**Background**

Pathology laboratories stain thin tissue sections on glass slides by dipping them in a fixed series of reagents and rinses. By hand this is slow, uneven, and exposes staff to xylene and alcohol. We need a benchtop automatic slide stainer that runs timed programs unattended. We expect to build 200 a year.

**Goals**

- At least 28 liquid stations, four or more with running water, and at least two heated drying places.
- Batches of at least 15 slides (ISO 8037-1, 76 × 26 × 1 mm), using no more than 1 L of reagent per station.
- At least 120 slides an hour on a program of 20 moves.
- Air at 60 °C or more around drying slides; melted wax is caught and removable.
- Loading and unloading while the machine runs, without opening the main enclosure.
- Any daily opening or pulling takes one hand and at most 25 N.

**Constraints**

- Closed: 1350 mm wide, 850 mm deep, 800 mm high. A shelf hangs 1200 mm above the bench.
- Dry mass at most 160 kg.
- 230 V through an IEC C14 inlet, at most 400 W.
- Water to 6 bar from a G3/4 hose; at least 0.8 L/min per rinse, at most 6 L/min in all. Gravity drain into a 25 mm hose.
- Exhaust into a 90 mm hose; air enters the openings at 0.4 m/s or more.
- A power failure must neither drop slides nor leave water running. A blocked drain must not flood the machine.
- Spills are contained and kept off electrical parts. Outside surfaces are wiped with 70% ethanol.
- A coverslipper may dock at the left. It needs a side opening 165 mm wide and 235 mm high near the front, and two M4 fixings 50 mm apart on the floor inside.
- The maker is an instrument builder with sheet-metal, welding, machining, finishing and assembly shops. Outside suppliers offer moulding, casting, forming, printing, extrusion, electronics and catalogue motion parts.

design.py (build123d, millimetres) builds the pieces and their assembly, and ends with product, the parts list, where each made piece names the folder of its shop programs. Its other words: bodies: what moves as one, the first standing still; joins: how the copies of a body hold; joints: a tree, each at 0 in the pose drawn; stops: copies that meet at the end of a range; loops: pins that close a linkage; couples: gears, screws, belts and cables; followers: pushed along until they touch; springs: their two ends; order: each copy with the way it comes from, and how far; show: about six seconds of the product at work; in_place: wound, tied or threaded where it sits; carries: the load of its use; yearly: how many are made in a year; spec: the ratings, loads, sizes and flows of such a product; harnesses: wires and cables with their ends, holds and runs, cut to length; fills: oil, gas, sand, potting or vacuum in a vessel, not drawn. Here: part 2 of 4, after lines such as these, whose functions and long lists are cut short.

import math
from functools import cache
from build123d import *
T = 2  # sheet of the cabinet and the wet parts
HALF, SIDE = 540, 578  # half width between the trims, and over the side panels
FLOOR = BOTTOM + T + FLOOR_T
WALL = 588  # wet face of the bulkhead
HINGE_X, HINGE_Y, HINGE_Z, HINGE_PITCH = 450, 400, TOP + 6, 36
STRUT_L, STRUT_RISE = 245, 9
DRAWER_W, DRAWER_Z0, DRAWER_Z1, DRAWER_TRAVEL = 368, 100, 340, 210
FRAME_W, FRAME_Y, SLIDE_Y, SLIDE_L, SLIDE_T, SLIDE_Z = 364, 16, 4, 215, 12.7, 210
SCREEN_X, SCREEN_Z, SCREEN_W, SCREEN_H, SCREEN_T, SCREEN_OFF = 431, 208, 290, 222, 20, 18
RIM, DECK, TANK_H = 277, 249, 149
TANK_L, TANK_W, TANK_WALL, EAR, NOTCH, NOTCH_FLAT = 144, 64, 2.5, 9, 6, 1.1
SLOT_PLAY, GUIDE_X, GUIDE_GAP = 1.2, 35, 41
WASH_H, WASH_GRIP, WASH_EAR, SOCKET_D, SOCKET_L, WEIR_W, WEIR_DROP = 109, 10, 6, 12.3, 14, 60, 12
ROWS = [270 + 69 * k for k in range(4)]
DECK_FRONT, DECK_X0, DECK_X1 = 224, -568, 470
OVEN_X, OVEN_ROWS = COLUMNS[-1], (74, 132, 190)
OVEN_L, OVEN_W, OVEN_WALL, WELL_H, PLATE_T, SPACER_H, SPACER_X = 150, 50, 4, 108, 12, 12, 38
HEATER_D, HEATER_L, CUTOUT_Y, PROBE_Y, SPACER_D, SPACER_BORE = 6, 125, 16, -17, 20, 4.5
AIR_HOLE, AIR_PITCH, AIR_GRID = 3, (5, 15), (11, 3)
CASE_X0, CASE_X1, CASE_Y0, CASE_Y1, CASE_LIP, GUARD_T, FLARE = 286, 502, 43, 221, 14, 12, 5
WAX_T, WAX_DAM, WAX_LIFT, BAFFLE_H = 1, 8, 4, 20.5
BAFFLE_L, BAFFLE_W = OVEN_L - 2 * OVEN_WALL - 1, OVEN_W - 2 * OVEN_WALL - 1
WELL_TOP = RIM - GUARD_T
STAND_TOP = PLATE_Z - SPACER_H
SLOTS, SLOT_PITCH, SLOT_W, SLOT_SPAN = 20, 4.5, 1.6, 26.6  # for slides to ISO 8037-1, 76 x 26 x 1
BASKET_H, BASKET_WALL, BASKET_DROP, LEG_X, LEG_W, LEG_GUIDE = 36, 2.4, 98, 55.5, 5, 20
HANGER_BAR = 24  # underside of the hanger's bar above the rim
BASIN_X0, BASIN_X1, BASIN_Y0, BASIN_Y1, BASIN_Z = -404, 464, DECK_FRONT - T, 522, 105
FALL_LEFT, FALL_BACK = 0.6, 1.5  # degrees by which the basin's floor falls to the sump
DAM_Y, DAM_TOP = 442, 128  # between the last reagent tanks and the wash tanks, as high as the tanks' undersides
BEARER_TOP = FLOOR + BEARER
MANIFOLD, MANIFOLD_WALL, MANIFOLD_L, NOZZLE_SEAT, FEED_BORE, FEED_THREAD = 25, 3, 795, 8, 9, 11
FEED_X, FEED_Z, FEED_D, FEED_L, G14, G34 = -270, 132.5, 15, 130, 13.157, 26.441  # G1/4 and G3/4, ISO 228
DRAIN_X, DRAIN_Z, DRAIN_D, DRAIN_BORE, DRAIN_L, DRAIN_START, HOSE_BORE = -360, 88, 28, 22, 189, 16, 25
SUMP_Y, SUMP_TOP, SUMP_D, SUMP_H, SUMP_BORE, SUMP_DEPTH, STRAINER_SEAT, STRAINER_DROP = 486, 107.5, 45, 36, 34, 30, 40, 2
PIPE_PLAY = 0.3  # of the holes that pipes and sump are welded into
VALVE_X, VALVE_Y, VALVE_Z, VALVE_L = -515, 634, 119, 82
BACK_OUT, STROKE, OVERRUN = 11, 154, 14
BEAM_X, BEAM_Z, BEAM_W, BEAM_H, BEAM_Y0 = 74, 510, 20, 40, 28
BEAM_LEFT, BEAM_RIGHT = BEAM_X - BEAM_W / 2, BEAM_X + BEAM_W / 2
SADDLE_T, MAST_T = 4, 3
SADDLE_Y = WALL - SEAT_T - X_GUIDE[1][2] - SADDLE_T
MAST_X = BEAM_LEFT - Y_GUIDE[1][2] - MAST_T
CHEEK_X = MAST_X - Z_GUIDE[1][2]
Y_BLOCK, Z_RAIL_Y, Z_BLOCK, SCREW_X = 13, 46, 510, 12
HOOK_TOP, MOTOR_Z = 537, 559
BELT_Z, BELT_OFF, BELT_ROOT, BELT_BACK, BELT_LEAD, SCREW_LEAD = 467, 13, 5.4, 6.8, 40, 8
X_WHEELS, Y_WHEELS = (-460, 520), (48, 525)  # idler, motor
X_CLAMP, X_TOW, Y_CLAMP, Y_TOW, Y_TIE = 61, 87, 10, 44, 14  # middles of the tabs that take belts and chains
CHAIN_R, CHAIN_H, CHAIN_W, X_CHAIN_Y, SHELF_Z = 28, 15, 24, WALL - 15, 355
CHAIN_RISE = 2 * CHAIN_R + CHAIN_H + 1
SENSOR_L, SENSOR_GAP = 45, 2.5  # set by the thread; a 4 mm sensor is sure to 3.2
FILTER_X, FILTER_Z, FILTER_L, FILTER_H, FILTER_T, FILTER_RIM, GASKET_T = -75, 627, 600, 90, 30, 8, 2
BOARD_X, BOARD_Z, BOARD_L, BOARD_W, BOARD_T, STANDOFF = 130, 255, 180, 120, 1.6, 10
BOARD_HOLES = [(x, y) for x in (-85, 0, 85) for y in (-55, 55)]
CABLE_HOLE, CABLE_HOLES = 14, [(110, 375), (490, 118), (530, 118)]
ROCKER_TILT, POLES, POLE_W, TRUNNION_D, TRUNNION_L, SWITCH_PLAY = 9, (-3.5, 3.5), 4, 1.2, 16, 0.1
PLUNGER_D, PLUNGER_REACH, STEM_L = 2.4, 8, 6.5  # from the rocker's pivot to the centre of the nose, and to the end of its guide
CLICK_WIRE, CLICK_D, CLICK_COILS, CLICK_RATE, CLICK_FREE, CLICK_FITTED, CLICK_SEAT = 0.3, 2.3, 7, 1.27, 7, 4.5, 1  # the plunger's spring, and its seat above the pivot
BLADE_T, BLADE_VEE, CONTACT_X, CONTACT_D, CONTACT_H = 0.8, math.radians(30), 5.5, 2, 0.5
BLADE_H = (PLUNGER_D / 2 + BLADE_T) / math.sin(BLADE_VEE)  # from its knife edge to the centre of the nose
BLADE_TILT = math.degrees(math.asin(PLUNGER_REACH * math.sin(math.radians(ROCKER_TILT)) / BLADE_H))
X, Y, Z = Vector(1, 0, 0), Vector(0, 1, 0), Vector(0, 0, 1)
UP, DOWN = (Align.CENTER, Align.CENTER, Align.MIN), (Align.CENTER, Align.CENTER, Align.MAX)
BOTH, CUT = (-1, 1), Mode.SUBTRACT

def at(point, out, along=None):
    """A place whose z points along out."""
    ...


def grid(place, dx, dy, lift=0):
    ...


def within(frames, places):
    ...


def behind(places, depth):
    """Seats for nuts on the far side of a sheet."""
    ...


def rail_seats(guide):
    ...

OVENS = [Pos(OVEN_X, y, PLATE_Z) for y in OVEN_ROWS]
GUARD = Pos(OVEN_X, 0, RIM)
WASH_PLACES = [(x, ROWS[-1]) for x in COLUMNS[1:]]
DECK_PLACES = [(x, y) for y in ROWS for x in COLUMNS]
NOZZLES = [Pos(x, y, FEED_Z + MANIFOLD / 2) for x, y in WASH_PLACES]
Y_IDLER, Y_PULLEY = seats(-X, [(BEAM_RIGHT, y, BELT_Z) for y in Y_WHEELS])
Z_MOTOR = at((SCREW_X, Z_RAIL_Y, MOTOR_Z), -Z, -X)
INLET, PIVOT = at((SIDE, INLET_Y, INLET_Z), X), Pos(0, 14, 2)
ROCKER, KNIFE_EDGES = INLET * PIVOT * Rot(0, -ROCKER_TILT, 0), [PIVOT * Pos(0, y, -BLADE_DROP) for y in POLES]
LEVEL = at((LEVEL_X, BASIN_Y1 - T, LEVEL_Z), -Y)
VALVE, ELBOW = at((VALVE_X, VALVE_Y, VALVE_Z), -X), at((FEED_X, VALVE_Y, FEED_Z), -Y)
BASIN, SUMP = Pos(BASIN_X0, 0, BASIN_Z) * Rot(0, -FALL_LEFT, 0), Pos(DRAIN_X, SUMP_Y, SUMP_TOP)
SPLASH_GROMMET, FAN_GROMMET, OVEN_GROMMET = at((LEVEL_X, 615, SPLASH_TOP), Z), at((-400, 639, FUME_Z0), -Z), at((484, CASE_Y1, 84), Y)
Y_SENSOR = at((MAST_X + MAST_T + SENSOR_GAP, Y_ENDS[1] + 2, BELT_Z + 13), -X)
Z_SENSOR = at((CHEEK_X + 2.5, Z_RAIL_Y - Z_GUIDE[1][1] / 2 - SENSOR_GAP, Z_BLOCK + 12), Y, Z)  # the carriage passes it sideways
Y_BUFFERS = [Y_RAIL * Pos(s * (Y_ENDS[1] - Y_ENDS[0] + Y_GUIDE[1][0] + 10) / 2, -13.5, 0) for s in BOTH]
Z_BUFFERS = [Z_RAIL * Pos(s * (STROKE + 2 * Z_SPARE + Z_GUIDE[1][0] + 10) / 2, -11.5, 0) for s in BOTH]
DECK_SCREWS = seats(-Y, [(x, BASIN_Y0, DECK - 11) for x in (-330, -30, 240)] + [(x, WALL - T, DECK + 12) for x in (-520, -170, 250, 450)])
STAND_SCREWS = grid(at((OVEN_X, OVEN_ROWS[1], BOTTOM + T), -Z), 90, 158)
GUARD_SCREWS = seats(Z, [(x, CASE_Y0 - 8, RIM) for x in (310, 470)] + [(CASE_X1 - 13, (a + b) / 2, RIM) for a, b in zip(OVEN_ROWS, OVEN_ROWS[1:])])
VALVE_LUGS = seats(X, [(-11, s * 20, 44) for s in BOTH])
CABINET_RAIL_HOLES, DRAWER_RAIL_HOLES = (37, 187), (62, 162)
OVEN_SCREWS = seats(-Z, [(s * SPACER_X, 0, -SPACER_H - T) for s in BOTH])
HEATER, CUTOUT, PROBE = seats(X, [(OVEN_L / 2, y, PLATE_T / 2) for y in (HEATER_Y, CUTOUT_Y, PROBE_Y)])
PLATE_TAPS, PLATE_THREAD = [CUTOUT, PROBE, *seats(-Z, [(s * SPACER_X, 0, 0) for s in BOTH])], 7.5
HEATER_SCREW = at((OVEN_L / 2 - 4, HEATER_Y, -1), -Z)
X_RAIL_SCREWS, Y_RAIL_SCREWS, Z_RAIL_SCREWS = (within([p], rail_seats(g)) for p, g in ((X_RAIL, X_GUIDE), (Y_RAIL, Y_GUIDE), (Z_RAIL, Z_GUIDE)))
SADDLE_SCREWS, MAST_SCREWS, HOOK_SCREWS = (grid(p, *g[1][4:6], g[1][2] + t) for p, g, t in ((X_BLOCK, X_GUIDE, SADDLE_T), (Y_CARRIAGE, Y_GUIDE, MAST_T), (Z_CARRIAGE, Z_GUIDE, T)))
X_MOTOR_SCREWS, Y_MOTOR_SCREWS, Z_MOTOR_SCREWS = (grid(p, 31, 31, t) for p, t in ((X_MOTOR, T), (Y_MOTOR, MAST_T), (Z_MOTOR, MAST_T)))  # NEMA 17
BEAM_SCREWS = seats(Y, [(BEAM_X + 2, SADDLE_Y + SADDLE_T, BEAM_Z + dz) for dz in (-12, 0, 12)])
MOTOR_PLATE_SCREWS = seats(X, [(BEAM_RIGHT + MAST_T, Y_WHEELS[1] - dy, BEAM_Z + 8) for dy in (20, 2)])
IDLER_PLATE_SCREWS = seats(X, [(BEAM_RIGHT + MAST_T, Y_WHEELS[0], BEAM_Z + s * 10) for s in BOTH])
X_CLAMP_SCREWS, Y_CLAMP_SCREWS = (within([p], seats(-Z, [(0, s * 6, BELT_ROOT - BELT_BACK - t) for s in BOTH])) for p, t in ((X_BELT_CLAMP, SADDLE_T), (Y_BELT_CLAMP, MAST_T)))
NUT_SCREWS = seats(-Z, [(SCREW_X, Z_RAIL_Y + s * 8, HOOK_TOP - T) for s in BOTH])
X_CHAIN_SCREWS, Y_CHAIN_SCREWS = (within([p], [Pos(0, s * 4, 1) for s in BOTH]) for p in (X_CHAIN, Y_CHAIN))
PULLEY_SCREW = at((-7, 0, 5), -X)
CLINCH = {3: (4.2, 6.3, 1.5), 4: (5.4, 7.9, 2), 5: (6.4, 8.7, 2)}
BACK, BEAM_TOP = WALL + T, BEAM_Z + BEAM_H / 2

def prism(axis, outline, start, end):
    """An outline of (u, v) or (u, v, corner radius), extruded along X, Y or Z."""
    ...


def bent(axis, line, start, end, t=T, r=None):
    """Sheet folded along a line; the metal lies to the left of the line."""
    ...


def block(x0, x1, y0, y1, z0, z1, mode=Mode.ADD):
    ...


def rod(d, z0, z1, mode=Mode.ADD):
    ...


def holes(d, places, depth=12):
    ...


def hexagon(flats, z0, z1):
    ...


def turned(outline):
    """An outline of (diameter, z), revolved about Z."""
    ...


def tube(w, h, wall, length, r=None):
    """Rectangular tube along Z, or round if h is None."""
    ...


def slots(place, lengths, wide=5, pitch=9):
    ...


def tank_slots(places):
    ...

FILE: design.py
# Wet side
def make_deck():
    with BuildPart() as deck:
        add(bent(X, [(WALL - T, DECK + 22), (WALL - T, DECK), (DECK_FRONT, DECK), (DECK_FRONT, DECK - 17)], DECK_X0, DECK_X1 - 2 * T))
        add(bent(Y, [(DECK_X1 - 10, DECK - T), (DECK_X1, DECK - T), (DECK_X1, DECK + 10)], DECK_FRONT + 8, WALL - 8))  # keeps spills off the wiring
        add(tank_slots(DECK_PLACES), mode=CUT)
        with BuildSketch(Plane.XY.offset(DECK)):  # the water from the wash tanks' weirs falls through here
            with Locations(*[(x, y + TANK_W / 2) for x, y in WASH_PLACES]):
                RectangleRounded(WEIR_W + 16, 19, 3)
        extrude(amount=-T, mode=CUT)
        holes(4, DECK_SCREWS[:3])
        holes(4.5, DECK_SCREWS[3:])
    return deck.part


def make_deck_rib():
    y0, y1, top = DECK_FRONT + 6, BASIN_Y1 - 4, DECK - T
    return prism(X, [(y0, top), (y0, top - 14, 4), (y1, top - 14, 4), (y1, top)], -T / 2, T / 2)


def make_basin():  # a trough that stands tilted; its front wall rises past the deck and leads spills in
    y0, y1, high = BASIN_Y0, BASIN_Y1, RIM - BASIN_Z
    rise, level = (y1 - y0) * math.tan(math.radians(FALL_BACK)), BASIN.inverse()
    with BuildPart() as basin:
        add(bent(X, [(y0, high), (y0, rise), (y1, 0), (y1, high)], -10, BASIN_X1 - BASIN_X0 + 10))
        add(level * prism(X, [(0, 0), (WALL, 0), (WALL, DECK - T), (ROWS[0], DECK - T), (ROWS[0], DECK + 6), (0, DECK + 6)], BASIN_X0, BASIN_X1), mode=Mode.INTERSECT)
        holes(SUMP_D + PIPE_PLAY, [Pos((level * SUMP).position) * Rot(-FALL_BACK, 0, 0) * Pos(0, 0, 5)])
        holes(FEED_D + PIPE_PLAY, [Pos((level * Pos(FEED_X, y1, FEED_Z)).position) * Rot(-90, 0, 0)])
        holes(12.5, behind([level * LEVEL], T))
        holes(4.5, within([level], DECK_SCREWS))
    return basin.part


def make_basin_end():
    y0, y1, top = BASIN_Y0, BASIN_Y1, DECK - T
    return prism(X, [(y0, BEARER_TOP), (y1, BEARER_TOP), (y1, top), (y0 + 7, top), (y0 + 7, DECK - 18, 1), (y0, DECK - 18)], -T / 2, T / 2)


def make_basin_dam():  # stands upright on the tilted floor, and keeps spilt reagents from the drain
    slope = math.radians(FALL_BACK)
    front, back = [(BASIN_Y1 - y) * math.tan(slope) + T / math.cos(slope) for y in (DAM_Y, DAM_Y + T)]
    with BuildPart() as dam:
        add(prism(X, [(DAM_Y, front), (DAM_Y + T, back), (DAM_Y + T, 40), (DAM_Y, 40)], -10, BASIN_X1 - BASIN_X0 + 10))
        add(BASIN.inverse() * prism(Y, [(BASIN_X0, 0), (BASIN_X1, 0), (BASIN_X1, DAM_TOP), (BASIN_X0, DAM_TOP)], 0, WALL), mode=Mode.INTERSECT)
    return dam.part


SUMP_OUTLET = at((0, SUMP_D / 2, DRAIN_Z - SUMP_TOP), Y)


def make_sump():
    with BuildPart() as sump:
        rod(SUMP_D, -SUMP_H, 0)
        rod(SUMP_BORE, -SUMP_DEPTH, 0, CUT)
        rod(STRAINER_SEAT, -STRAINER_DROP, 0, CUT)
        holes(DRAIN_BORE, [SUMP_OUTLET], SUMP_D / 2 - 10)
        holes(DRAIN_D + PIPE_PLAY, [SUMP_OUTLET], SUMP_D / 2 - DRAIN_START)
    return sump.part


def make_strainer():
    r = STRAINER_SEAT / 2 - 0.25
    with BuildPart() as strainer:
        with BuildSketch():
            Circle(r)
            with Locations((2.5 - r, 0)):
                Rectangle(r, 2 * r, align=(Align.MAX, Align.CENTER), mode=CUT)
            with Locations(*[p for p in GridLocations(4.5, 4.5, 7, 7).local_locations if p.position.length < 15 and p.position.X > -13]):
                Circle(1.6, mode=CUT)
        extrude(amount=WAX_T)
        add(bent(Y, [(0.5 - r, 55), (0.5 - r, 0), (4 - r, 0)], -4, 4, WAX_T))  # its handle
    return strainer.part


MANIFOLD_AT = at((BASIN_X1 - T - MANIFOLD_L, ROWS[-1], FEED_Z), X)
FEED = at((FEED_X, ROWS[-1] + MANIFOLD / 2, FEED_Z), Y)


def make_manifold():
    with BuildPart() as manifold:
        add(tube(MANIFOLD, MANIFOLD, MANIFOLD_WALL, MANIFOLD_L))
        holes(NOZZLE_SEAT, within([MANIFOLD_AT.inverse()], NOZZLES))
        holes(FEED_BORE, [MANIFOLD_AT.inverse() * FEED])
    return manifold.part


def make_manifold_cap():
    with BuildPart() as cap:
        with BuildSketch():
            RectangleRounded(MANIFOLD - 2, MANIFOLD - 2, 2 * MANIFOLD_WALL - 1)
        extrude(amount=T)
    return cap.part


FEED_PIPE = [(G14 - 2, FEED_L), (G14, FEED_L - 1), (G14, FEED_L - 14), (FEED_D, FEED_L - 15)]
NOZZLE = [(10, 21), (12, 19), (12, 16), (9, 16), (9, 13.3), (12, 13.3), (12, 6), (16, 6), (16, 0), (NOZZLE_SEAT - 0.1, 0), (NOZZLE_SEAT - 0.1, -MANIFOLD_WALL)]
NOZZLE_BORE = 5  # a fifth of the valve's 5 L/min wells up 40 high


def make_feed_pipe():
    return turned([(FEED_BORE, 0), (FEED_BORE, FEED_L), *FEED_PIPE, (FEED_D, 0)])


def make_nozzle():
    return turned([(NOZZLE_BORE, NOZZLE[0][1]), *NOZZLE, (NOZZLE_BORE, NOZZLE[-1][1])])


def make_valve_bracket():
    x, y = T - SIDE, VALVE_Y - 15
    with BuildPart() as bracket:
        add(bent(Z, [(x + 26, y), (x, y), (x, y - 24)], VALVE_Z - 28, VALVE_Z + 28, MAST_T, 4))
        holes(4, within([VALVE], VALVE_LUGS))
    return bracket.part


HOSE_BEAD = [(HOSE_BORE - 0.5, 0), (DRAIN_D, -6), (DRAIN_D, -7.5), (HOSE_BORE, -11), (HOSE_BORE, -28), (DRAIN_D, -29.5)]  # from the pipe's end


def make_drain_pipe():
    return turned([(DRAIN_BORE, 0), (DRAIN_BORE, DRAIN_L), *[(d, DRAIN_L + z) for d, z in HOSE_BEAD], (DRAIN_D, 0)])


def tank_shape(height, part, wall=0):
    """A tank's outside, or with wall its inside; z from the rim. The mould parts under the ears."""
    with BuildPart() as shape:
        with BuildSketch(Plane.XY.offset(part)) as waist:
            RectangleRounded(TANK_L - 2 * wall, TANK_W - 2 * wall, 7 - wall)
        extrude(waist.sketch, -part, taper=-1 if wall else 1)
        extrude(waist.sketch, height + part - wall, dir=-Z, taper=1)
    return shape.part


def notches(length):
    return prism(X, [(-NOTCH_FLAT, -NOTCH), (NOTCH_FLAT, -NOTCH), (NOTCH_FLAT + NOTCH, 0), (-NOTCH_FLAT - NOTCH, 0)], -length / 2, length / 2)


def tank(height, part, ear, room):
    with BuildPart() as body:
        add(tank_shape(height, part))
        with BuildSketch(Plane.XY.offset(part)):
            RectangleRounded(TANK_L + 2 * ear, 44, 3)
        extrude(amount=3, taper=1)
        add(room, mode=CUT)
        add(notches(TANK_L), mode=CUT)
    return body.part


def reagent_room():
    with BuildPart() as ribs:  # they lead a basket to where the notches gather its hanger
        with BuildSketch(Plane.XY.offset(-TANK_H)):
            with GridLocations(2 * GUIDE_X, 0, 2, 1):
                Rectangle(3.2, TANK_W)
        extrude(amount=TANK_H, taper=0.5)
        half = [(GUIDE_GAP / 2 - 1, -TANK_H), (GUIDE_GAP / 2, -52), (TANK_W / 2, -15), (TANK_W / 2, 0)]
        add(prism(X, half + [(-y, z) for y, z in half[::-1]], -TANK_L, TANK_L), mode=CUT)
    return tank_shape(TANK_H, DECK - RIM, TANK_WALL) - ribs.part


def make_reagent_tank():
    return tank(TANK_H, DECK - RIM, EAR, reagent_room())


def wash_room():
    return tank_shape(WASH_H, -WASH_GRIP, TANK_WALL)


def socket_bore():
    mouth = -WASH_H - SOCKET_L
    return turned([(0, mouth), (SOCKET_D + 1.4, mouth), (SOCKET_D, mouth + 2), (SOCKET_D, TANK_WALL - WASH_H), (0, TANK_WALL - WASH_H)])


def weir():
    half = WEIR_W / 2
    return prism(Y, [(-half, -WEIR_DROP, 2), (half, -WEIR_DROP, 2), (half + 1, 0), (-half - 1, 0)], 0, TANK_W / 2)


def make_wash_tank():
    with BuildPart() as wash:
        add(tank(WASH_H, -WASH_GRIP, WASH_EAR, wash_room()))
        with BuildSketch(Plane.XY.offset(-WASH_GRIP)):  # the ears stand on feet, and fingers get under them
            with GridLocations(TANK_L + WASH_EAR - 2, 36, 2, 2):
                Rectangle(WASH_EAR + 1, 2)
        extrude(amount=RIM - DECK - WASH_GRIP, dir=-Z, taper=0.5)
        with BuildSketch(Plane.XY.offset(-WASH_H)):  # it runs empty here when the valve has shut
            with Locations((-50, -20)):
                Circle(1.1)
        extrude(amount=TANK_WALL, taper=2, mode=CUT)
        with BuildSketch(Plane.XY.offset(-WASH_H)):
            Circle(SOCKET_D / 2 + TANK_WALL)
        extrude(amount=SOCKET_L, dir=-Z, taper=1)
        add(socket_bore(), mode=CUT)
        with BuildSketch(Plane.XY.offset(-WASH_GRIP)) as ribs:  # they lead the overflow, and let the tank in one way only
            with Locations(*[(s * (WEIR_W / 2 + 3), TANK_W / 2 + 2.25) for s in BOTH]):
                Rectangle(2.4, 8.5)
        for way, length in ((Z, 6), (-Z, 40)):
            extrude(ribs.sketch, length, dir=way, taper=0.5)
        add(weir(), mode=CUT)
    return wash.part


def basket_room():
    """The room for the slides, open below but for a bar; z from the basket's top."""
    with BuildPart() as room:
        with BuildSketch():
            Rectangle(SLOTS * SLOT_PITCH + 3, 22)
        extrude(amount=BASKET_H, dir=-Z, taper=0.5)
        with BuildSketch(Plane.XY.offset(4 - BASKET_H)):
            with GridLocations(SLOT_PITCH, 0, SLOTS, 1):
                Rectangle(SLOT_W, SLOT_SPAN)
        extrude(amount=BASKET_H - 4, taper=-0.5)
        with BuildSketch(Plane.XY.offset(-1.2)):  # lead-in
            with GridLocations(SLOT_PITCH, 0, SLOTS, 1):
                Rectangle(SLOT_W + 0.4, SLOT_SPAN + 0.4)
        extrude(amount=1.2, taper=-28)
        add(prism(X, [(-1.6, -BASKET_H), (1.6, -BASKET_H), (1.4, 4 - BASKET_H), (-1.4, 4 - BASKET_H)], -LEG_X, LEG_X), mode=CUT)
        with GridLocations(2 * LEG_X - 1, 0, 2, 1):  # the hanger's legs spring inward until their beads are through
            Box(LEG_W + 1.2, T + 0.4, BASKET_WALL, align=DOWN)
    return room.part


def make_basket():
    with BuildPart() as basket:
        with BuildSketch():
            RectangleRounded(SLOTS * SLOT_PITCH + 3 + 2 * BASKET_WALL, 31, 2)
        extrude(amount=BASKET_H, dir=-Z, taper=1)
        with BuildSketch():
            RectangleRounded(2 * LEG_X + 14, 14, 3)
        extrude(amount=BASKET_WALL, dir=-Z, taper=1)
        with BuildSketch():  # guides keep it from rocking on the hanger's legs
            with GridLocations(2 * LEG_X - 6, 2 * T + 0.4, 2, 2):
                Rectangle(11, T)
        extrude(amount=LEG_GUIDE, dir=-Z, taper=0.5)
        add(basket_room(), mode=CUT)
    return basket.part


def make_hanger():  # it clips on after the slides are in; the step in its bar centres it on the hook
    inner, outer, lug, tip = LEG_X - LEG_W / 2, LEG_X + LEG_W / 2, BASKET_H - BASKET_DROP, TANK_L / 2 + 6
    bead, end = lug - BASKET_WALL + 0.1, lug - LEG_GUIDE
    half = [(CHEEK_X + 1, HANGER_BAR), (CHEEK_X + 4, HANGER_BAR - 6), (inner, HANGER_BAR - 6, 3), (inner, end, 1), (outer - 1.5, end), (outer, end + 3),
            (outer, bead - 3), (outer + 0.7, bead - 0.7), (outer, bead),
            (outer, lug + 0.4), (outer + 3, lug + 0.4), (outer + 3, lug + 3), (outer, lug + 6), (outer, -NOTCH - 11),
            (outer + 11, -NOTCH), (tip, -NOTCH, 1), (tip, 0, 1), (outer, 0, 2), (outer, HANGER_BAR, 4), (CHEEK_X + 10, HANGER_BAR), (CHEEK_X + 7, HANGER_BAR + 6)]
    return prism(Y, half + [(-p[0], *p[1:]) for p in half[::-1]], -T / 2, T / 2)


# Ovens: a fan fills their case with room air, which leaves through the hot plates and up between the slides
def make_oven_stand():
    y, foot = OVEN_ROWS[1], FLOOR + T
    with BuildPart() as stand:
        add(bent(X, [(y + 86, foot), (y + 70, foot), (y + 70, STAND_TOP), (y - 70, STAND_TOP), (y - 70, foot), (y - 86, foot)], OVEN_X - 58, OVEN_X + 58))
        holes(4.5, within(OVENS, OVEN_SCREWS))
        holes(4, STAND_SCREWS)
    return stand.part


def make_hot_plate():
    with BuildPart() as plate:
        Box(OVEN_L, OVEN_W, PLATE_T, align=UP)
        holes(HEATER_D, [HEATER], OVEN_L)  # right through, so that a spent cartridge can be pushed out
        holes(4, PLATE_TAPS, PLATE_THREAD)
        holes(3.3, PLATE_TAPS, PLATE_THREAD + 2)
        holes(3, [HEATER_SCREW], 6)
        with GridLocations(*AIR_PITCH, *AIR_GRID):
            rod(AIR_HOLE, 0, PLATE_T, CUT)
    return plate.part


def make_oven_well():
    return tube(OVEN_L, OVEN_W, OVEN_WALL, WELL_H)


def make_air_baffle():
    """It stands in the well with its window close under the basket, and lifts out with the wax tray."""
    x, y = BAFFLE_L / 2, BAFFLE_W / 2
    with BuildPart() as baffle:
        add(bent(X, [(y, 0), (y, BAFFLE_H), (-y, BAFFLE_H), (-y, 0)], OVEN_WALL - x, x - OVEN_WALL, WAX_T))
        add(bent(Y, [(-x, BAFFLE_H - WAX_T), (x, BAFFLE_H - WAX_T), (x, WELL_H - 3)], OVEN_WALL - y, y - OVEN_WALL, WAX_T))
        with BuildSketch():
            RectangleRounded(SLOTS * SLOT_PITCH + 2, 24, 2)
        extrude(amount=BAFFLE_H, mode=CUT)
        holes(20, [at((x, 0, WELL_H - 17), X)])  # for a finger
    return baffle.part


def make_wax_tray():
    x, y = SLOTS * SLOT_PITCH / 2 + 7, BAFFLE_W / 2 - WAX_T
    return bent(Y, [(-x, WAX_DAM), (-x, 0), (x, 0), (x, WAX_DAM)], -y, y, WAX_T)


def make_oven_back():
    y0, y1 = CASE_Y0 + 20, CASE_Y1 - 20
    with BuildPart() as wall:
        add(bent(Z, [(CASE_X1, CASE_Y0), (CASE_X1, CASE_Y1), (CASE_X0, CASE_Y1)], FLOOR, WELL_TOP))
        block(CASE_X1 - T, CASE_X1, y0 - T, y1 + T, WELL_TOP - 5, WELL_TOP, CUT)
        add(bent(Y, [(CASE_X1, WELL_TOP - 10), (CASE_X1, WELL_TOP), (CASE_X1 - 22, WELL_TOP)], y0, y1))
        holes(4, GUARD_SCREWS, GUARD_T + T)
        holes(CABLE_HOLE, [OVEN_GROMMET])
    return wall.part


def make_oven_front():
    x0, x1 = CASE_X0 + 14, CASE_X1 - 14
    with BuildPart() as wall:
        add(bent(Z, [(CASE_X0, CASE_Y1 - T - 0.3), (CASE_X0, CASE_Y0), (CASE_X1 - T - 0.3, CASE_Y0)], FLOOR, WELL_TOP))
        block(x0 - T, x1 + T, CASE_Y0, CASE_Y0 + T, WELL_TOP - 5, WELL_TOP, CUT)
        add(bent(X, [(CASE_Y0 + T, WELL_TOP - 10), (CASE_Y0 + T, WELL_TOP), (CASE_Y0 - CASE_LIP, WELL_TOP)], x0, x1))
        holes(4, GUARD_SCREWS, GUARD_T + T)
    return wall.part


def make_oven_guard():
    """Covers the wells' hot rims, and leads the baskets in."""
    with BuildPart() as guard:
        block(CASE_X0 - OVEN_X, CASE_X1 - OVEN_X, CASE_Y0 - CASE_LIP, CASE_Y1, -GUARD_T, 0)
        with BuildSketch(Plane.XY.offset(-FLARE)) as mouths:
            with Locations(*[(0, y) for y in OVEN_ROWS]):
                RectangleRounded(OVEN_L - 2 * OVEN_WALL, OVEN_W - 2 * OVEN_WALL, OVEN_WALL)
        extrude(mouths.sketch, -GUARD_T, mode=CUT)
        extrude(mouths.sketch, FLARE, taper=-45, mode=CUT)
        with Locations(*[(0, y) for y in OVEN_ROWS]):
            add(notches(2 * OVEN_L), mode=CUT)
        holes(4.5, within([GUARD.inverse()], GUARD_SCREWS), GUARD_T)
    return guard.part


def make_oven_spacer():
    return ring(SPACER_BORE, SPACER_D, SPACER_H)


# Arm
def make_saddle():
    back, reach, tow = SADDLE_Y + SADDLE_T, WALL - 2.5, SHELF_Z + CHAIN_RISE
    with BuildPart() as saddle:
        add(prism(Y, [(BEAM_X - 24, BELT_Z + 10), (BEAM_X + 24, BELT_Z + 10), (BEAM_X + 24, BEAM_TOP, 3), (BEAM_X - 24, BEAM_TOP, 3)], SADDLE_Y, back))
        for x, z in ((X_CLAMP, BELT_Z - BELT_BACK - SADDLE_T), (X_TOW, tow)):
            add(bent(X, [(SADDLE_Y, BEAM_Z), (SADDLE_Y, z), (reach, z)], x - 11, x + 11, SADDLE_T, 5))
        add(bent(X, [(SADDLE_Y, tow + 24), (SADDLE_Y, tow), (reach, tow)], X_TOW, X_TOW + 33, SADDLE_T, 5))
        holes(4, [Pos(X_TOW + 22, X_CHAIN_Y + 1 + s * 5, tow + SADDLE_T) for s in BOTH])  # for a cable tie
        holes(3.4, [Pos(X_TOW, X_CHAIN_Y + s * 4, tow + SADDLE_T) for s in BOTH])  # for the drag chain's moving end
        holes(5.5, SADDLE_SCREWS)
        holes(3.4, X_CLAMP_SCREWS, SADDLE_T)
        with Locations(*BEAM_SCREWS):
            CounterSinkHole(2.25, 4.48, SADDLE_T, 90)
    return saddle.part


def make_beam():
    with BuildPart() as beam:
        block(BEAM_LEFT, BEAM_RIGHT, BEAM_Y0, SADDLE_Y, BEAM_Z - BEAM_H / 2, BEAM_Z + BEAM_H / 2)
        for d, core, places, grip, deep in BEAM_TAPS:
            holes(d, places, grip + deep)
            holes(core, places, grip + deep + 2)
    return beam.part


# thread, tap drill, seats, from the seat to the beam, thread depth
BEAM_TAPS = [(3, 2.5, Y_RAIL_SCREWS, 5.5, 8), (3, 2.5, Y_BUFFERS, 0, 6), (3, 2.5, Y_CHAIN_SCREWS, 1, 7),
             (4, 3.3, BEAM_SCREWS, SADDLE_T, 14), (4, 3.3, MOTOR_PLATE_SCREWS + IDLER_PLATE_SCREWS, MAST_T, 11)]


def make_motor_plate():
    y = Y_WHEELS[1]
    with BuildPart() as plate:
        add(prism(X, [(y - 46, BELT_Z - 22, 3), (y + 22, BELT_Z - 22, 3), (y + 22, BEAM_Z + 18, 3), (y - 46, BEAM_Z + 18, 3)], BEAM_RIGHT, BEAM_RIGHT + MAST_T))
        holes(22.5, [Y_PULLEY])
        holes(8, [Y_SENSOR], SENSOR_L)
        holes(3.4, Y_MOTOR_SCREWS)
        holes(4.5, MOTOR_PLATE_SCREWS)
    return plate.part


def make_idler_plate():
    y = Y_WHEELS[0]
    with BuildPart() as plate:
        add(prism(X, [(y - 14, BELT_Z - 12, 3), (y + 14, BELT_Z - 12, 3), (y + 14, BEAM_Z + 18, 3), (y - 14, BEAM_Z + 18, 3)], BEAM_RIGHT, BEAM_RIGHT + MAST_T))
        add(slots(Y_IDLER, [13], 5.5), mode=CUT)  # tensions the belt
        holes(4.5, IDLER_PLATE_SCREWS)
    return plate.part


def make_mast():
    back, belt, tow = MAST_X + MAST_T, BELT_Z - BELT_BACK - MAST_T, BEAM_TOP + CHAIN_RISE + 2 * MAST_T
    y0, y1, front, rear, low = Z_RAIL_Y - 22, Z_RAIL_Y + 22, Y_BLOCK - 17, Z_RAIL_Y + 12, RIM + 42
    with BuildPart() as mast:
        add(prism(X, [(front, belt + 12, 3), (y0, belt + 12), (y0, low, 3), (rear, low, 3), (rear, MOTOR_Z - 12), (front, MOTOR_Z - 12, 3)], MAST_X, back))
        add(bent(Z, [(CHEEK_X - 7, front - 7), (back, front - 7), (back, 0)], Z_BLOCK + 3, Z_BLOCK + 21, MAST_T, 4))  # for the home sensor
        add(bent(Y, [(BEAM_X + 12, tow), (MAST_X, tow), (MAST_X, belt), (BEAM_RIGHT - 2.5, belt)], 0, 2 * Y_CLAMP, MAST_T, 4))
        add(bent(Y, [(back, MOTOR_Z - 21), (back, MOTOR_Z), (SCREW_X - 22, MOTOR_Z)], y0, y1, MAST_T, 4))
        holes(3.4, MAST_SCREWS + Z_MOTOR_SCREWS + Y_CLAMP_SCREWS, MAST_T)
        holes(3, Z_RAIL_SCREWS + Z_BUFFERS)
        holes(22.5, [Z_MOTOR * Pos(0, 0, MAST_T)])
        holes(8, [Z_SENSOR], SENSOR_L)
        holes(4, [Pos(BEAM_X + s * 5, Y_TIE, tow) for s in BOTH])  # for a cable tie
    return mast.part


def make_tow_plate():
    top = BEAM_TOP + CHAIN_RISE + MAST_T
    with BuildPart() as plate:
        add(prism(Z, [(BEAM_X - 12, 0), (BEAM_X + 12, 0), (BEAM_X + 12, Y_TOW + 10, 3), (BEAM_X - 12, Y_TOW + 10, 3)], top - MAST_T, top))
        holes(4, [Pos(BEAM_X + s * 5, Y_TIE, top) for s in BOTH])  # for a cable tie
        holes(3.4, [Pos(BEAM_X + s * 4, Y_TOW, top) for s in BOTH])  # for the drag chain's moving end
    return plate.part


def make_hook():
    seat = RIM + HANGER_BAR + STROKE - OVERRUN
    low, x, slot = seat - 5, CHEEK_X, T / 2 + 0.15
    finger = [(-6.5, low, 1), (14, low), (20, seat + 1), (24, seat + 1), (24, seat + 14), (slot + 8, seat + 14), (slot, seat + 6), (slot, seat),
              (-slot, seat), (-slot, seat + 6), (-slot - 4, seat + 10), (-6.5, seat + 10)]
    with BuildPart() as hook:
        add(bent(Y, [(-x, seat + 14), (-x, low), (x, low), (x, seat + 32)], 22, 38))
        add(bent(Y, [(x, seat + 28), (x, HOOK_TOP), (SCREW_X - 13, HOOK_TOP)], Z_RAIL_Y - 15, Z_RAIL_Y + 15))
        add(prism(X, [(22, seat + 28), (38, seat + 28), (38, seat + 48), (31, seat + 48), (22, seat + 32)], x - T, x))
        for start in (-x, x - T):
            add(prism(X, finger, start, start + T))
        holes(3.4, HOOK_SCREWS + NUT_SCREWS)
        holes(10.5, [Pos(SCREW_X, Z_RAIL_Y, HOOK_TOP)])
    return hook.part


def make_controller_board():
    with BuildPart() as board:
        Box(BOARD_L, BOARD_W, BOARD_T, align=UP)
        holes(3.2, [Pos(x, y, BOARD_T) for x, y in BOARD_HOLES])
    return board.part

# Bought parts
@cache
def make_screw(standard, d, length):
    with BuildPart() as screw:
        if standard == "ISO4762":
            top = d
            rod({3: 5.5, 4: 7, 5: 8.5}[d], 0, top)
        elif standard == "ISO10642":
            top = 0
            add(turned([(0, 0), (2.24 * d, 0), (d, -0.62 * d), (0, -0.62 * d)]))
        elif standard == "ISO4026":
            top = 0
        else:
            top = 0.55 * d if standard == "ISO7380" else 0.83 * d
            add(turned([(0, 0), (1.9 * d, 0), (1.9 * d, 0.2 * top), (1.6 * d, 0.6 * top), (0.8 * d, top), (0, top)]))
        rod(d, -length, 0)
        add(hexagon(0.5 * d if standard == "ISO4026" else 0.62 * d, top - 0.4 * d, top), mode=CUT)
    return screw.part


def make_nut(d, flats, height):
    with BuildPart() as nut:
        add(hexagon(flats, 0, height))
        rod(d, 0, height, CUT)
    return nut.part


def make_flange_nut():
    with BuildPart() as nut:
        add(make_nut(4, 7, 4.6))
        add(turned([(4, 0), (10, 0), (10, 0.8), (4, 2)]))
    return nut.part


def make_clinch_nut(d):
    shank, body, high = CLINCH[d]
    return turned([(d, -0.9), (shank, -0.9), (shank, 0), (body, 0), (body, high), (d, high)])


def make_weld_stud():
    return turned([(0, 0), (5.5, 0), (5.5, 1), (4, 1), (4, 10), (0, 10)])


def make_foot():
    with BuildPart() as foot:
        add(turned([(0, 9), (60, 9), (60, 19), (26, 31), (12, 31), (12, 100), (0, 100)]))
        add(hexagon(18, 31, 39))
    return foot.part


def make_foot_pad():
    return turned([(0, 0), (57, 0), (60, 1.5), (60, 9), (0, 9)])


def make_screen_case():
    with BuildPart() as case:
        with BuildSketch():
            RectangleRounded(SCREEN_W, SCREEN_H, 16)
        extrude(amount=SCREEN_T - 3)
        fillet(case.edges().group_by(Axis.Z)[0], 3)
        holes(4, grid(Rot(180, 0, 0), 75, 75), 8)  # VESA 75
        Box(12.6, 6, 6, align=UP, mode=CUT)  # its socket
    return case.part


def make_screen_glass():
    with BuildPart() as glass:
        with BuildSketch(Plane.XY.offset(SCREEN_T - 3)):
            RectangleRounded(SCREEN_W, SCREEN_H, 16)
        extrude(amount=3)
        fillet(glass.edges().group_by(Axis.Z)[-1], 1)
    return glass.part


def make_hinge_leaf(s):
    """s is 1 on the roof and -1 on the hood; the pin lies along X."""
    with BuildPart() as leaf:
        block(-30, 30, s * 6.5, s * 30, -6, -1)
        for x0, x1 in ((-30, -15), (15, 30)) if s > 0 else ((-14.9, 14.9),):
            block(x0, x1, 0, s * 7, -6, -1)
            with Locations(at((0, 0, 0), X)):
                rod(12, x0, x1)
        with Locations(at((0, 0, 0), X)):
            rod(6, -30, 30) if s > 0 else rod(6.1, -30, 30, CUT)
        holes(5.3, [Pos(i * HINGE_PITCH / 2, s * HINGE_PITCH / 2, 0) for i in BOTH])
    return leaf.part


def make_ball_stud():
    with BuildPart() as stud:
        add(hexagon(10, 0, 3))
        rod(6, -10, 0)
        rod(4.3, 0, STRUT_RISE)
        with Locations((0, 0, STRUT_RISE)):
            Sphere(4)
    return stud.part


def strut_end(shape):
    """A ball socket on a turned shape that runs along X."""
    with BuildPart() as end:
        rod(13, STRUT_RISE - 2.4, STRUT_RISE + 5.6)
        with Locations(at((0, 0, STRUT_RISE), X)):
            add(shape)
        with Locations((0, 0, STRUT_RISE)):
            Sphere(4.1, mode=CUT)
    return end.part


def make_gas_spring_tube():
    return strut_end(turned([(0, 5), (8, 5), (8, 16), (15, 16), (15, 136), (6.2, 136), (6.2, 120), (12, 120), (12, 20), (0, 20)]))


def make_gas_spring_rod():
    piston = 120 - STRUT_L
    return strut_end(turned([(0, -5), (8, -5), (8, -16), (6, -16), (6, piston), (11.8, piston), (11.8, piston - 6), (0, piston - 6)]))


def make_cabinet_rail():
    with BuildPart() as rail:
        block(0, SLIDE_L, -17.5, 17.5, 0, SLIDE_T - 1)
        block(0, SLIDE_L, -14, 14, 1.2, SLIDE_T - 3, CUT)  # the middle rail and its balls are part of this one
        block(0, SLIDE_L, -12, 12, 1.2, SLIDE_T, CUT)
        for s in BOTH:
            block(0, 2, s * 6, s * 10, 0, 8)  # pull-out stops
        holes(4.3, [Pos(x, 0, 2) for x in CABINET_RAIL_HOLES])
    return rail.part


def make_drawer_rail():
    with BuildPart() as rail:
        block(0, SLIDE_L, -11.9, 11.9, 1.3, SLIDE_T)
        block(0, SLIDE_L, -13.9, 13.9, 5, SLIDE_T - 3.1)
        block(0, SLIDE_L, -10.5, 10.5, 0, SLIDE_T - 2, CUT)
        for s in BOTH:
            block(DRAWER_TRAVEL + 2, SLIDE_L, s * 6, s * 11, 4, SLIDE_T)
        holes(9, [Pos(x, 0, SLIDE_T) for x in CABINET_RAIL_HOLES])
        holes(4, [Pos(x, 0, SLIDE_T) for x in DRAWER_RAIL_HOLES])
    return rail.part


def make_magnet():
    return turned([(0, -6), (4, -6), (4, 0), (8, 0), (8, FRAME_Y - T), (0, FRAME_Y - T)])


def make_rail(guide):
    length, wide, high, _, hole, head, sink = guide[0]
    with BuildPart() as rail:
        Box(length, wide, high, align=UP)
        for s in BOTH:
            block(-length, length, s * 0.42 * wide, s * wide, 0.55 * high, 0.8 * high, CUT)
        with Locations(*rail_seats(guide)):
            rod(hole, -high, 0, CUT)
            rod(head, 0, sink, CUT)
    return rail.part


def make_carriage(guide):
    (_, rail_w, rail_h, *_), (length, wide, top, gap, dx, dy, thread, deep) = guide
    with BuildPart() as carriage:
        block(-length / 2, length / 2, -wide / 2, wide / 2, gap, top)
        Box(length, rail_w + 0.1, rail_h + 0.05, align=UP, mode=CUT)
        for s in BOTH:  # the rows of balls
            block(-length / 2, length / 2, s * (0.42 * rail_w + 0.05), s * wide / 2, 0.55 * rail_h + 0.05, 0.8 * rail_h - 0.05)
        holes(thread, grid(Pos(), dx, dy, top), deep)
    return carriage.part


def make_buffer():
    return turned([(0, -5), (3, -5), (3, 0), (10, 0), (10, 10), (0, 10)])


def make_motor(length, shaft):
    with BuildPart() as motor:  # NEMA 17
        Box(42.3, 42.3, length, align=DOWN)
        chamfer(motor.edges().filter_by(Axis.Z), 4.5)
        rod(22, 0, 2)
        block(-8, 8, -27, -20, -39, -31)  # its socket
        block(-7.1, 7.1, -27, -22, -37.4, -32.6, CUT)
        rod(shaft + 0.1, -30, 2, CUT)
        holes(3, grid(Pos(), 31, 31), 4.5)
    return motor.part


def make_motor_shaft():
    with BuildPart() as shaft:
        rod(5, -30, 24)
        block(-3, -2, -3, 3, 4, 24, CUT)
    return shaft.part


def make_lead_screw():
    return turned([(0, -30), (8, -30), (8, 199), (6, 200), (0, 200)])


def make_lead_nut():
    with BuildPart() as nut:
        add(turned([(8, -10), (10.2, -10), (10.2, 0), (22, 0), (22, 3.5), (10.2, 3.5), (10.2, 5), (8, 5)]))
        holes(3, [Pos(0, s * 8, 3.5) for s in BOTH], 3.5)
    return nut.part


def wheel(bore, start):
    a, b = BELT_OFF - 3.5, BELT_OFF + 3.5  # teeth drawn at their roots
    return turned([(bore, start), (16, start), (16, a), (2 * BELT_ROOT, a), (2 * BELT_ROOT, b), (16, b), (16, b + 1), (bore, b + 1)])


def make_pulley():
    with BuildPart() as pulley:
        add(wheel(5, 1.5))
        holes(3, [PULLEY_SCREW * Pos(0, 0, 1)], 7)
    return pulley.part


def make_idler():
    return wheel(5.1, BELT_OFF - 4.5)


def make_idler_stud():
    a, b = BELT_OFF - 4.6, BELT_OFF + 4.6
    return turned([(0, -10), (5, -10), (5, 0), (10, 0), (10, a), (5, a), (5, b), (8, b), (8, b + 2), (0, b + 2)])


def make_belt(wheels):
    with BuildPart() as belt:  # teeth drawn as a plain band
        with BuildSketch(Plane.XY.offset(BELT_OFF)):
            with Locations(((wheels[1] - wheels[0]) / 2, 0)):
                SlotCenterToCenter(wheels[1] - wheels[0], 2 * BELT_BACK)
                SlotCenterToCenter(wheels[1] - wheels[0], 2 * BELT_ROOT, mode=CUT)
        extrude(amount=3, both=True)
    return belt.part


def make_belt_clamp():
    with BuildPart() as clamp:
        Box(20, 20, 3, align=UP)
        holes(3, [Pos(0, s * 6, 3) for s in BOTH])
    return clamp.part


def make_chain(ends, ahead):
    """From the middle of the fixed bracket; the moving one is ahead of it toward the bend."""
    bend, mid = (ends[1] - ends[0]) / 4 + 10 + ahead / 2, CHAIN_R + CHAIN_H / 2
    with BuildPart() as chain:
        for high, wide, mode in ((CHAIN_H, CHAIN_W, Mode.ADD), (10, 15, CUT)):
            with BuildSketch(Plane.XZ):
                with BuildLine():
                    Line((-10, mid - CHAIN_R), (bend, mid - CHAIN_R))
                    CenterArc((bend, mid), CHAIN_R, -90, 180)
                    Line((bend, mid + CHAIN_R), (ahead - 10, mid + CHAIN_R))
                trace(line_width=high)
            extrude(amount=wide / 2, both=True, mode=mode)
        with Locations(*[(x, 0, mid - CHAIN_R) for x in range(20, int(bend), 20)], *[Pos(bend, 0, mid) * Rot(0, a, 0) * Pos(0, 0, CHAIN_R) for a in (30, 70, 110, 150)]):
            Box(11, 15, CHAIN_H + 2, mode=CUT)  # between the links' cross bars
        with Locations(*[(0, s * 4, 0) for s in BOTH]):
            rod(3.4, 0, 1, CUT)
            rod(6.2, 1, CHAIN_H, CUT)
    return chain.part


def make_sensor():
    return turned([(0, 0), (8, 0), (8, -SENSOR_L), (0, -SENSOR_L)])


def make_heater():
    return turned([(0, 5), (HEATER_D - 0.04, 5), (HEATER_D - 0.04, -HEATER_L), (0, -HEATER_L)])


def make_cutout():
    with BuildPart() as cutout:
        add(turned([(0, -6), (4, -6), (4, 0), (16, 0), (16, 12), (0, 12)]))
        with Locations(*[(0, s * 4.5, 12) for s in BOTH]):
            Box(4.8, 0.8, 8, align=UP)
    return cutout.part


def make_probe():
    with BuildPart() as probe:
        add(hexagon(7, 0, 5))
        rod(4, -6, 10)
    return probe.part


ELBOW_L, ELBOW_ARM = VALVE_Y - FEED.position.Y - FEED_L + 9, 26


def make_elbow():
    with BuildPart() as elbow:  # made tight on the feed pipe with thread sealant
        rod(18, -10, ELBOW_L)
        add(hexagon(19, ELBOW_L - 10, ELBOW_L))
        with Locations(at((0, 0, 0), -X)):
            rod(17, 0, ELBOW_ARM)
            rod(7, 0, ELBOW_ARM, CUT)
        rod(8, -5, ELBOW_L, CUT)
        rod(G14, ELBOW_L - FEED_THREAD, ELBOW_L, CUT)
    return elbow.part


def make_inlet_cap():
    return turned([(0, 0), (G34, 0), (G34, -19), (G34 + 2, -19), (G34 + 2, 0.5), (G34 + 1, 1), (4, 1), (3, 1.5), (0, 1.5)])


def make_valve():
    with BuildPart() as valve:  # push-in outlet at z = 0; inlet G3/4 to ISO 228
        add(turned([(7, 0), (24, 0), (24, 62), (G34, 62), (G34, VALVE_L), (18, VALVE_L), (18, 64), (7, 60)]))
        block(-15, 15, -48, -10, 4, 34)
        with Locations(*[(s * 5, -52, 19) for s in BOTH]):
            Box(0.8, 8, 4.8)
        block(-15, -11, -26, 26, 37, 51)
        holes(4.5, VALVE_LUGS)
    return valve.part


def make_level_sensor():
    return turned([(0, -20), (12, -20), (12, 1), (18, 1), (18, 4), (8, 4), (0, 8)])


def make_o_ring():
    with BuildPart() as ring:
        Torus(5.5, 1)
    return ring.part


def make_fan_frame(side, deep, pitch):
    with BuildPart() as frame:
        with BuildSketch():
            RectangleRounded(side, side, 5)
            Circle(side / 2 - 2.5, mode=CUT)
        extrude(amount=deep)
        rod(0.4 * side, deep - 3, deep)
        rod(4, deep / 3, deep)
        with Locations(*[Pos(0, 0, deep) * Rot(0, 0, a) for a in (0, 90)]):
            Box(side - 2, 3, 3, align=DOWN)
        holes(3.5, grid(Pos(), pitch, pitch, deep), deep)
    return frame.part


def make_fan_rotor(side, deep, _):
    with BuildPart() as rotor:
        rod(0.4 * side, 2, deep - 3.5)
        with Locations(*[Rot(0, 0, 360 / 7 * k) * Pos(0.3 * side, 0, deep / 2 - 1) * Rot(35, 0, 0) for k in range(7)]):
            Box(0.27 * side, 1.2, 0.6 * deep)
        rod(4.1, deep / 3 - 0.1, deep, CUT)
    return rotor.part


def make_filter():
    with BuildPart() as cassette:  # the bed of carbon pellets is drawn solid
        with Locations((0, 0, GASKET_T)):
            Box(FILTER_L, FILTER_H, FILTER_T, align=DOWN)
            chamfer(cassette.edges().group_by(Axis.Z)[0], 2)
            Box(FILTER_L + 2 * FILTER_RIM, FILTER_H + 2 * FILTER_RIM, 2, align=UP)
            Box(3, 40, 18, align=UP)  # pull tab
    return cassette.part


TERMINALS = [(99, 9.5 * k - 49.75, 17) for k in range(9)]  # the supply's L, N, earth, three minus and three plus


def make_supply():
    with BuildPart() as supply:
        block(-107.5, 90.5, -57.5, 57.5, 0, 30)
        Box(215, 115, 1.5, align=UP)
        block(90, 105.5, -55, 32, 0, 17)
        with Locations((26.5, 0, 30)):
            with GridLocations(16, 0, 7, 1):
                Box(5, 90, 2, mode=CUT)
        holes(60, [Pos(-69.5, 0, 30)], 1)
        holes(4, grid(Rot(180, 0, 0), 150, 50), 4)
    return supply.part


def make_inlet():
    half = POLE_W / 2 + 2 * SWITCH_PLAY
    chamber = prism(Y, [(-8.5, 6), (-8.5, -1), (-1, -1), (-1, 0.6), (0, 0), (1, 0.6), (1, -1), (8.5, -1), (8.5, 6)], -half, half)  # round the grooved terminal that carries a blade
    with BuildPart() as inlet:  # IEC 60320 C14, fuse drawer and two-pole switch
        Box(31, 51.5, 3, align=UP)
        Box(27.1, 47.1, 24, align=DOWN)
        add(prism(Z, [(-12.3, -21.8), (12.3, -21.8), (12.3, -10.2), (7.3, -5.2), (-7.3, -5.2), (-12.3, -10.2)], -13.5, 3), mode=CUT)
        with Locations((-7, -15.5, -14), (7, -15.5, -14), (0, -11.5, -14)):
            Box(2, 4, 15.5, align=UP)
        with Locations((0, -11.5, -24), (-4, 17.5, -24), (4, 17.5, -24)):
            Box(0.8, 4.8, 8, align=DOWN)
        block(-9.6, 9.6, 7.5, 20.5, -6, 3, CUT)
        block(-12, 12, -3.7, 4.3, 2.5, 3, CUT)
        for s in BOTH:
            add(prism(Y, [(s * 13.2, -T - 0.1), (s * 14.5, -T - 0.1), (s * 13.2, -T - 7)], -4, 4))
        with Locations(PIVOT * Rot(90, 0, 0)):
            Cylinder((TRUNNION_D + SWITCH_PLAY) / 2, TRUNNION_L + 4 * SWITCH_PLAY, mode=CUT)
        with Locations(*KNIFE_EDGES):
            add(chamber, mode=CUT)
        # Each pole's fixed contact and blind rest; the links to fuse and tabs are left out
        with Locations(*within(KNIFE_EDGES, [Rot(0, s * BLADE_TILT, 0) * Pos(s * CONTACT_X, 0, BLADE_H - BLADE_T - CONTACT_H) for s in BOTH])):
            Cylinder(CONTACT_D / 2, 3, align=DOWN)
    return inlet.part


def make_rocker():
    with BuildPart() as rocker:  # on two trunnions, with a guide for each plunger
        add(prism(Y, [(-8.8, 3.2), (0, 1.8), (8.8, 3.2), (8.2, -3), (-8.2, -3)], -6.4, 6.4))
        Cylinder(TRUNNION_D / 2, TRUNNION_L, rotation=(90, 0, 0))
        with Locations(*[(0, y) for y in POLES]):
            rod(POLE_W, -STEM_L, 0)
            rod(PLUNGER_D + SWITCH_PLAY, -STEM_L, CLICK_SEAT, CUT)
    return rocker.part


def make_rocker_plunger():  # greased
    with BuildPart() as plunger:
        rod(PLUNGER_D, 0, PLUNGER_REACH + CLICK_SEAT - CLICK_FITTED)
        Sphere(PLUNGER_D / 2)
    return plunger.part


def make_contact_blade():  # with a coined knife edge and silver tips
    slope, under, tip = math.tan(BLADE_VEE), BLADE_H - BLADE_T, CONTACT_X + CONTACT_D / 2 + 0.5
    root = BLADE_T / math.sin(BLADE_VEE)
    with BuildPart() as blade:
        add(prism(Y, [(0, 0), (under * slope, under), (tip, under), (tip, BLADE_H), ((BLADE_H - root) * slope, BLADE_H, BLADE_T), (0, root)], -POLE_W / 2, POLE_W / 2))
        with Locations((CONTACT_X, 0)):
            rod(CONTACT_D, under - CONTACT_H, under)
        mirror(about=Plane.YZ)
    return blade.part


def make_grommet():
    with BuildPart() as grommet:
        add(turned([(CABLE_HOLE + more, z) for more, z in ((-4, 2), (4, 2), (4, 0), (0, 0), (0, -T), (1.4, -T), (-1, -T - 2), (-4, -T - 2))]))
        fillet(grommet.edges().filter_by(GeomType.CIRCLE).group_by(SortBy.RADIUS)[-1], 0.8)
    return grommet.part


def make_tie_mount():
    with BuildPart() as mount:
        Box(19, 19, 1.5, align=UP)
        Box(8, 6, 4.5, align=UP)
        block(-2, 2, -3, 3, 1.5, 3.3, CUT)
    return mount.part


def ring(bore, outside, high):
    return tube(outside, None, (outside - bore) / 2, high)
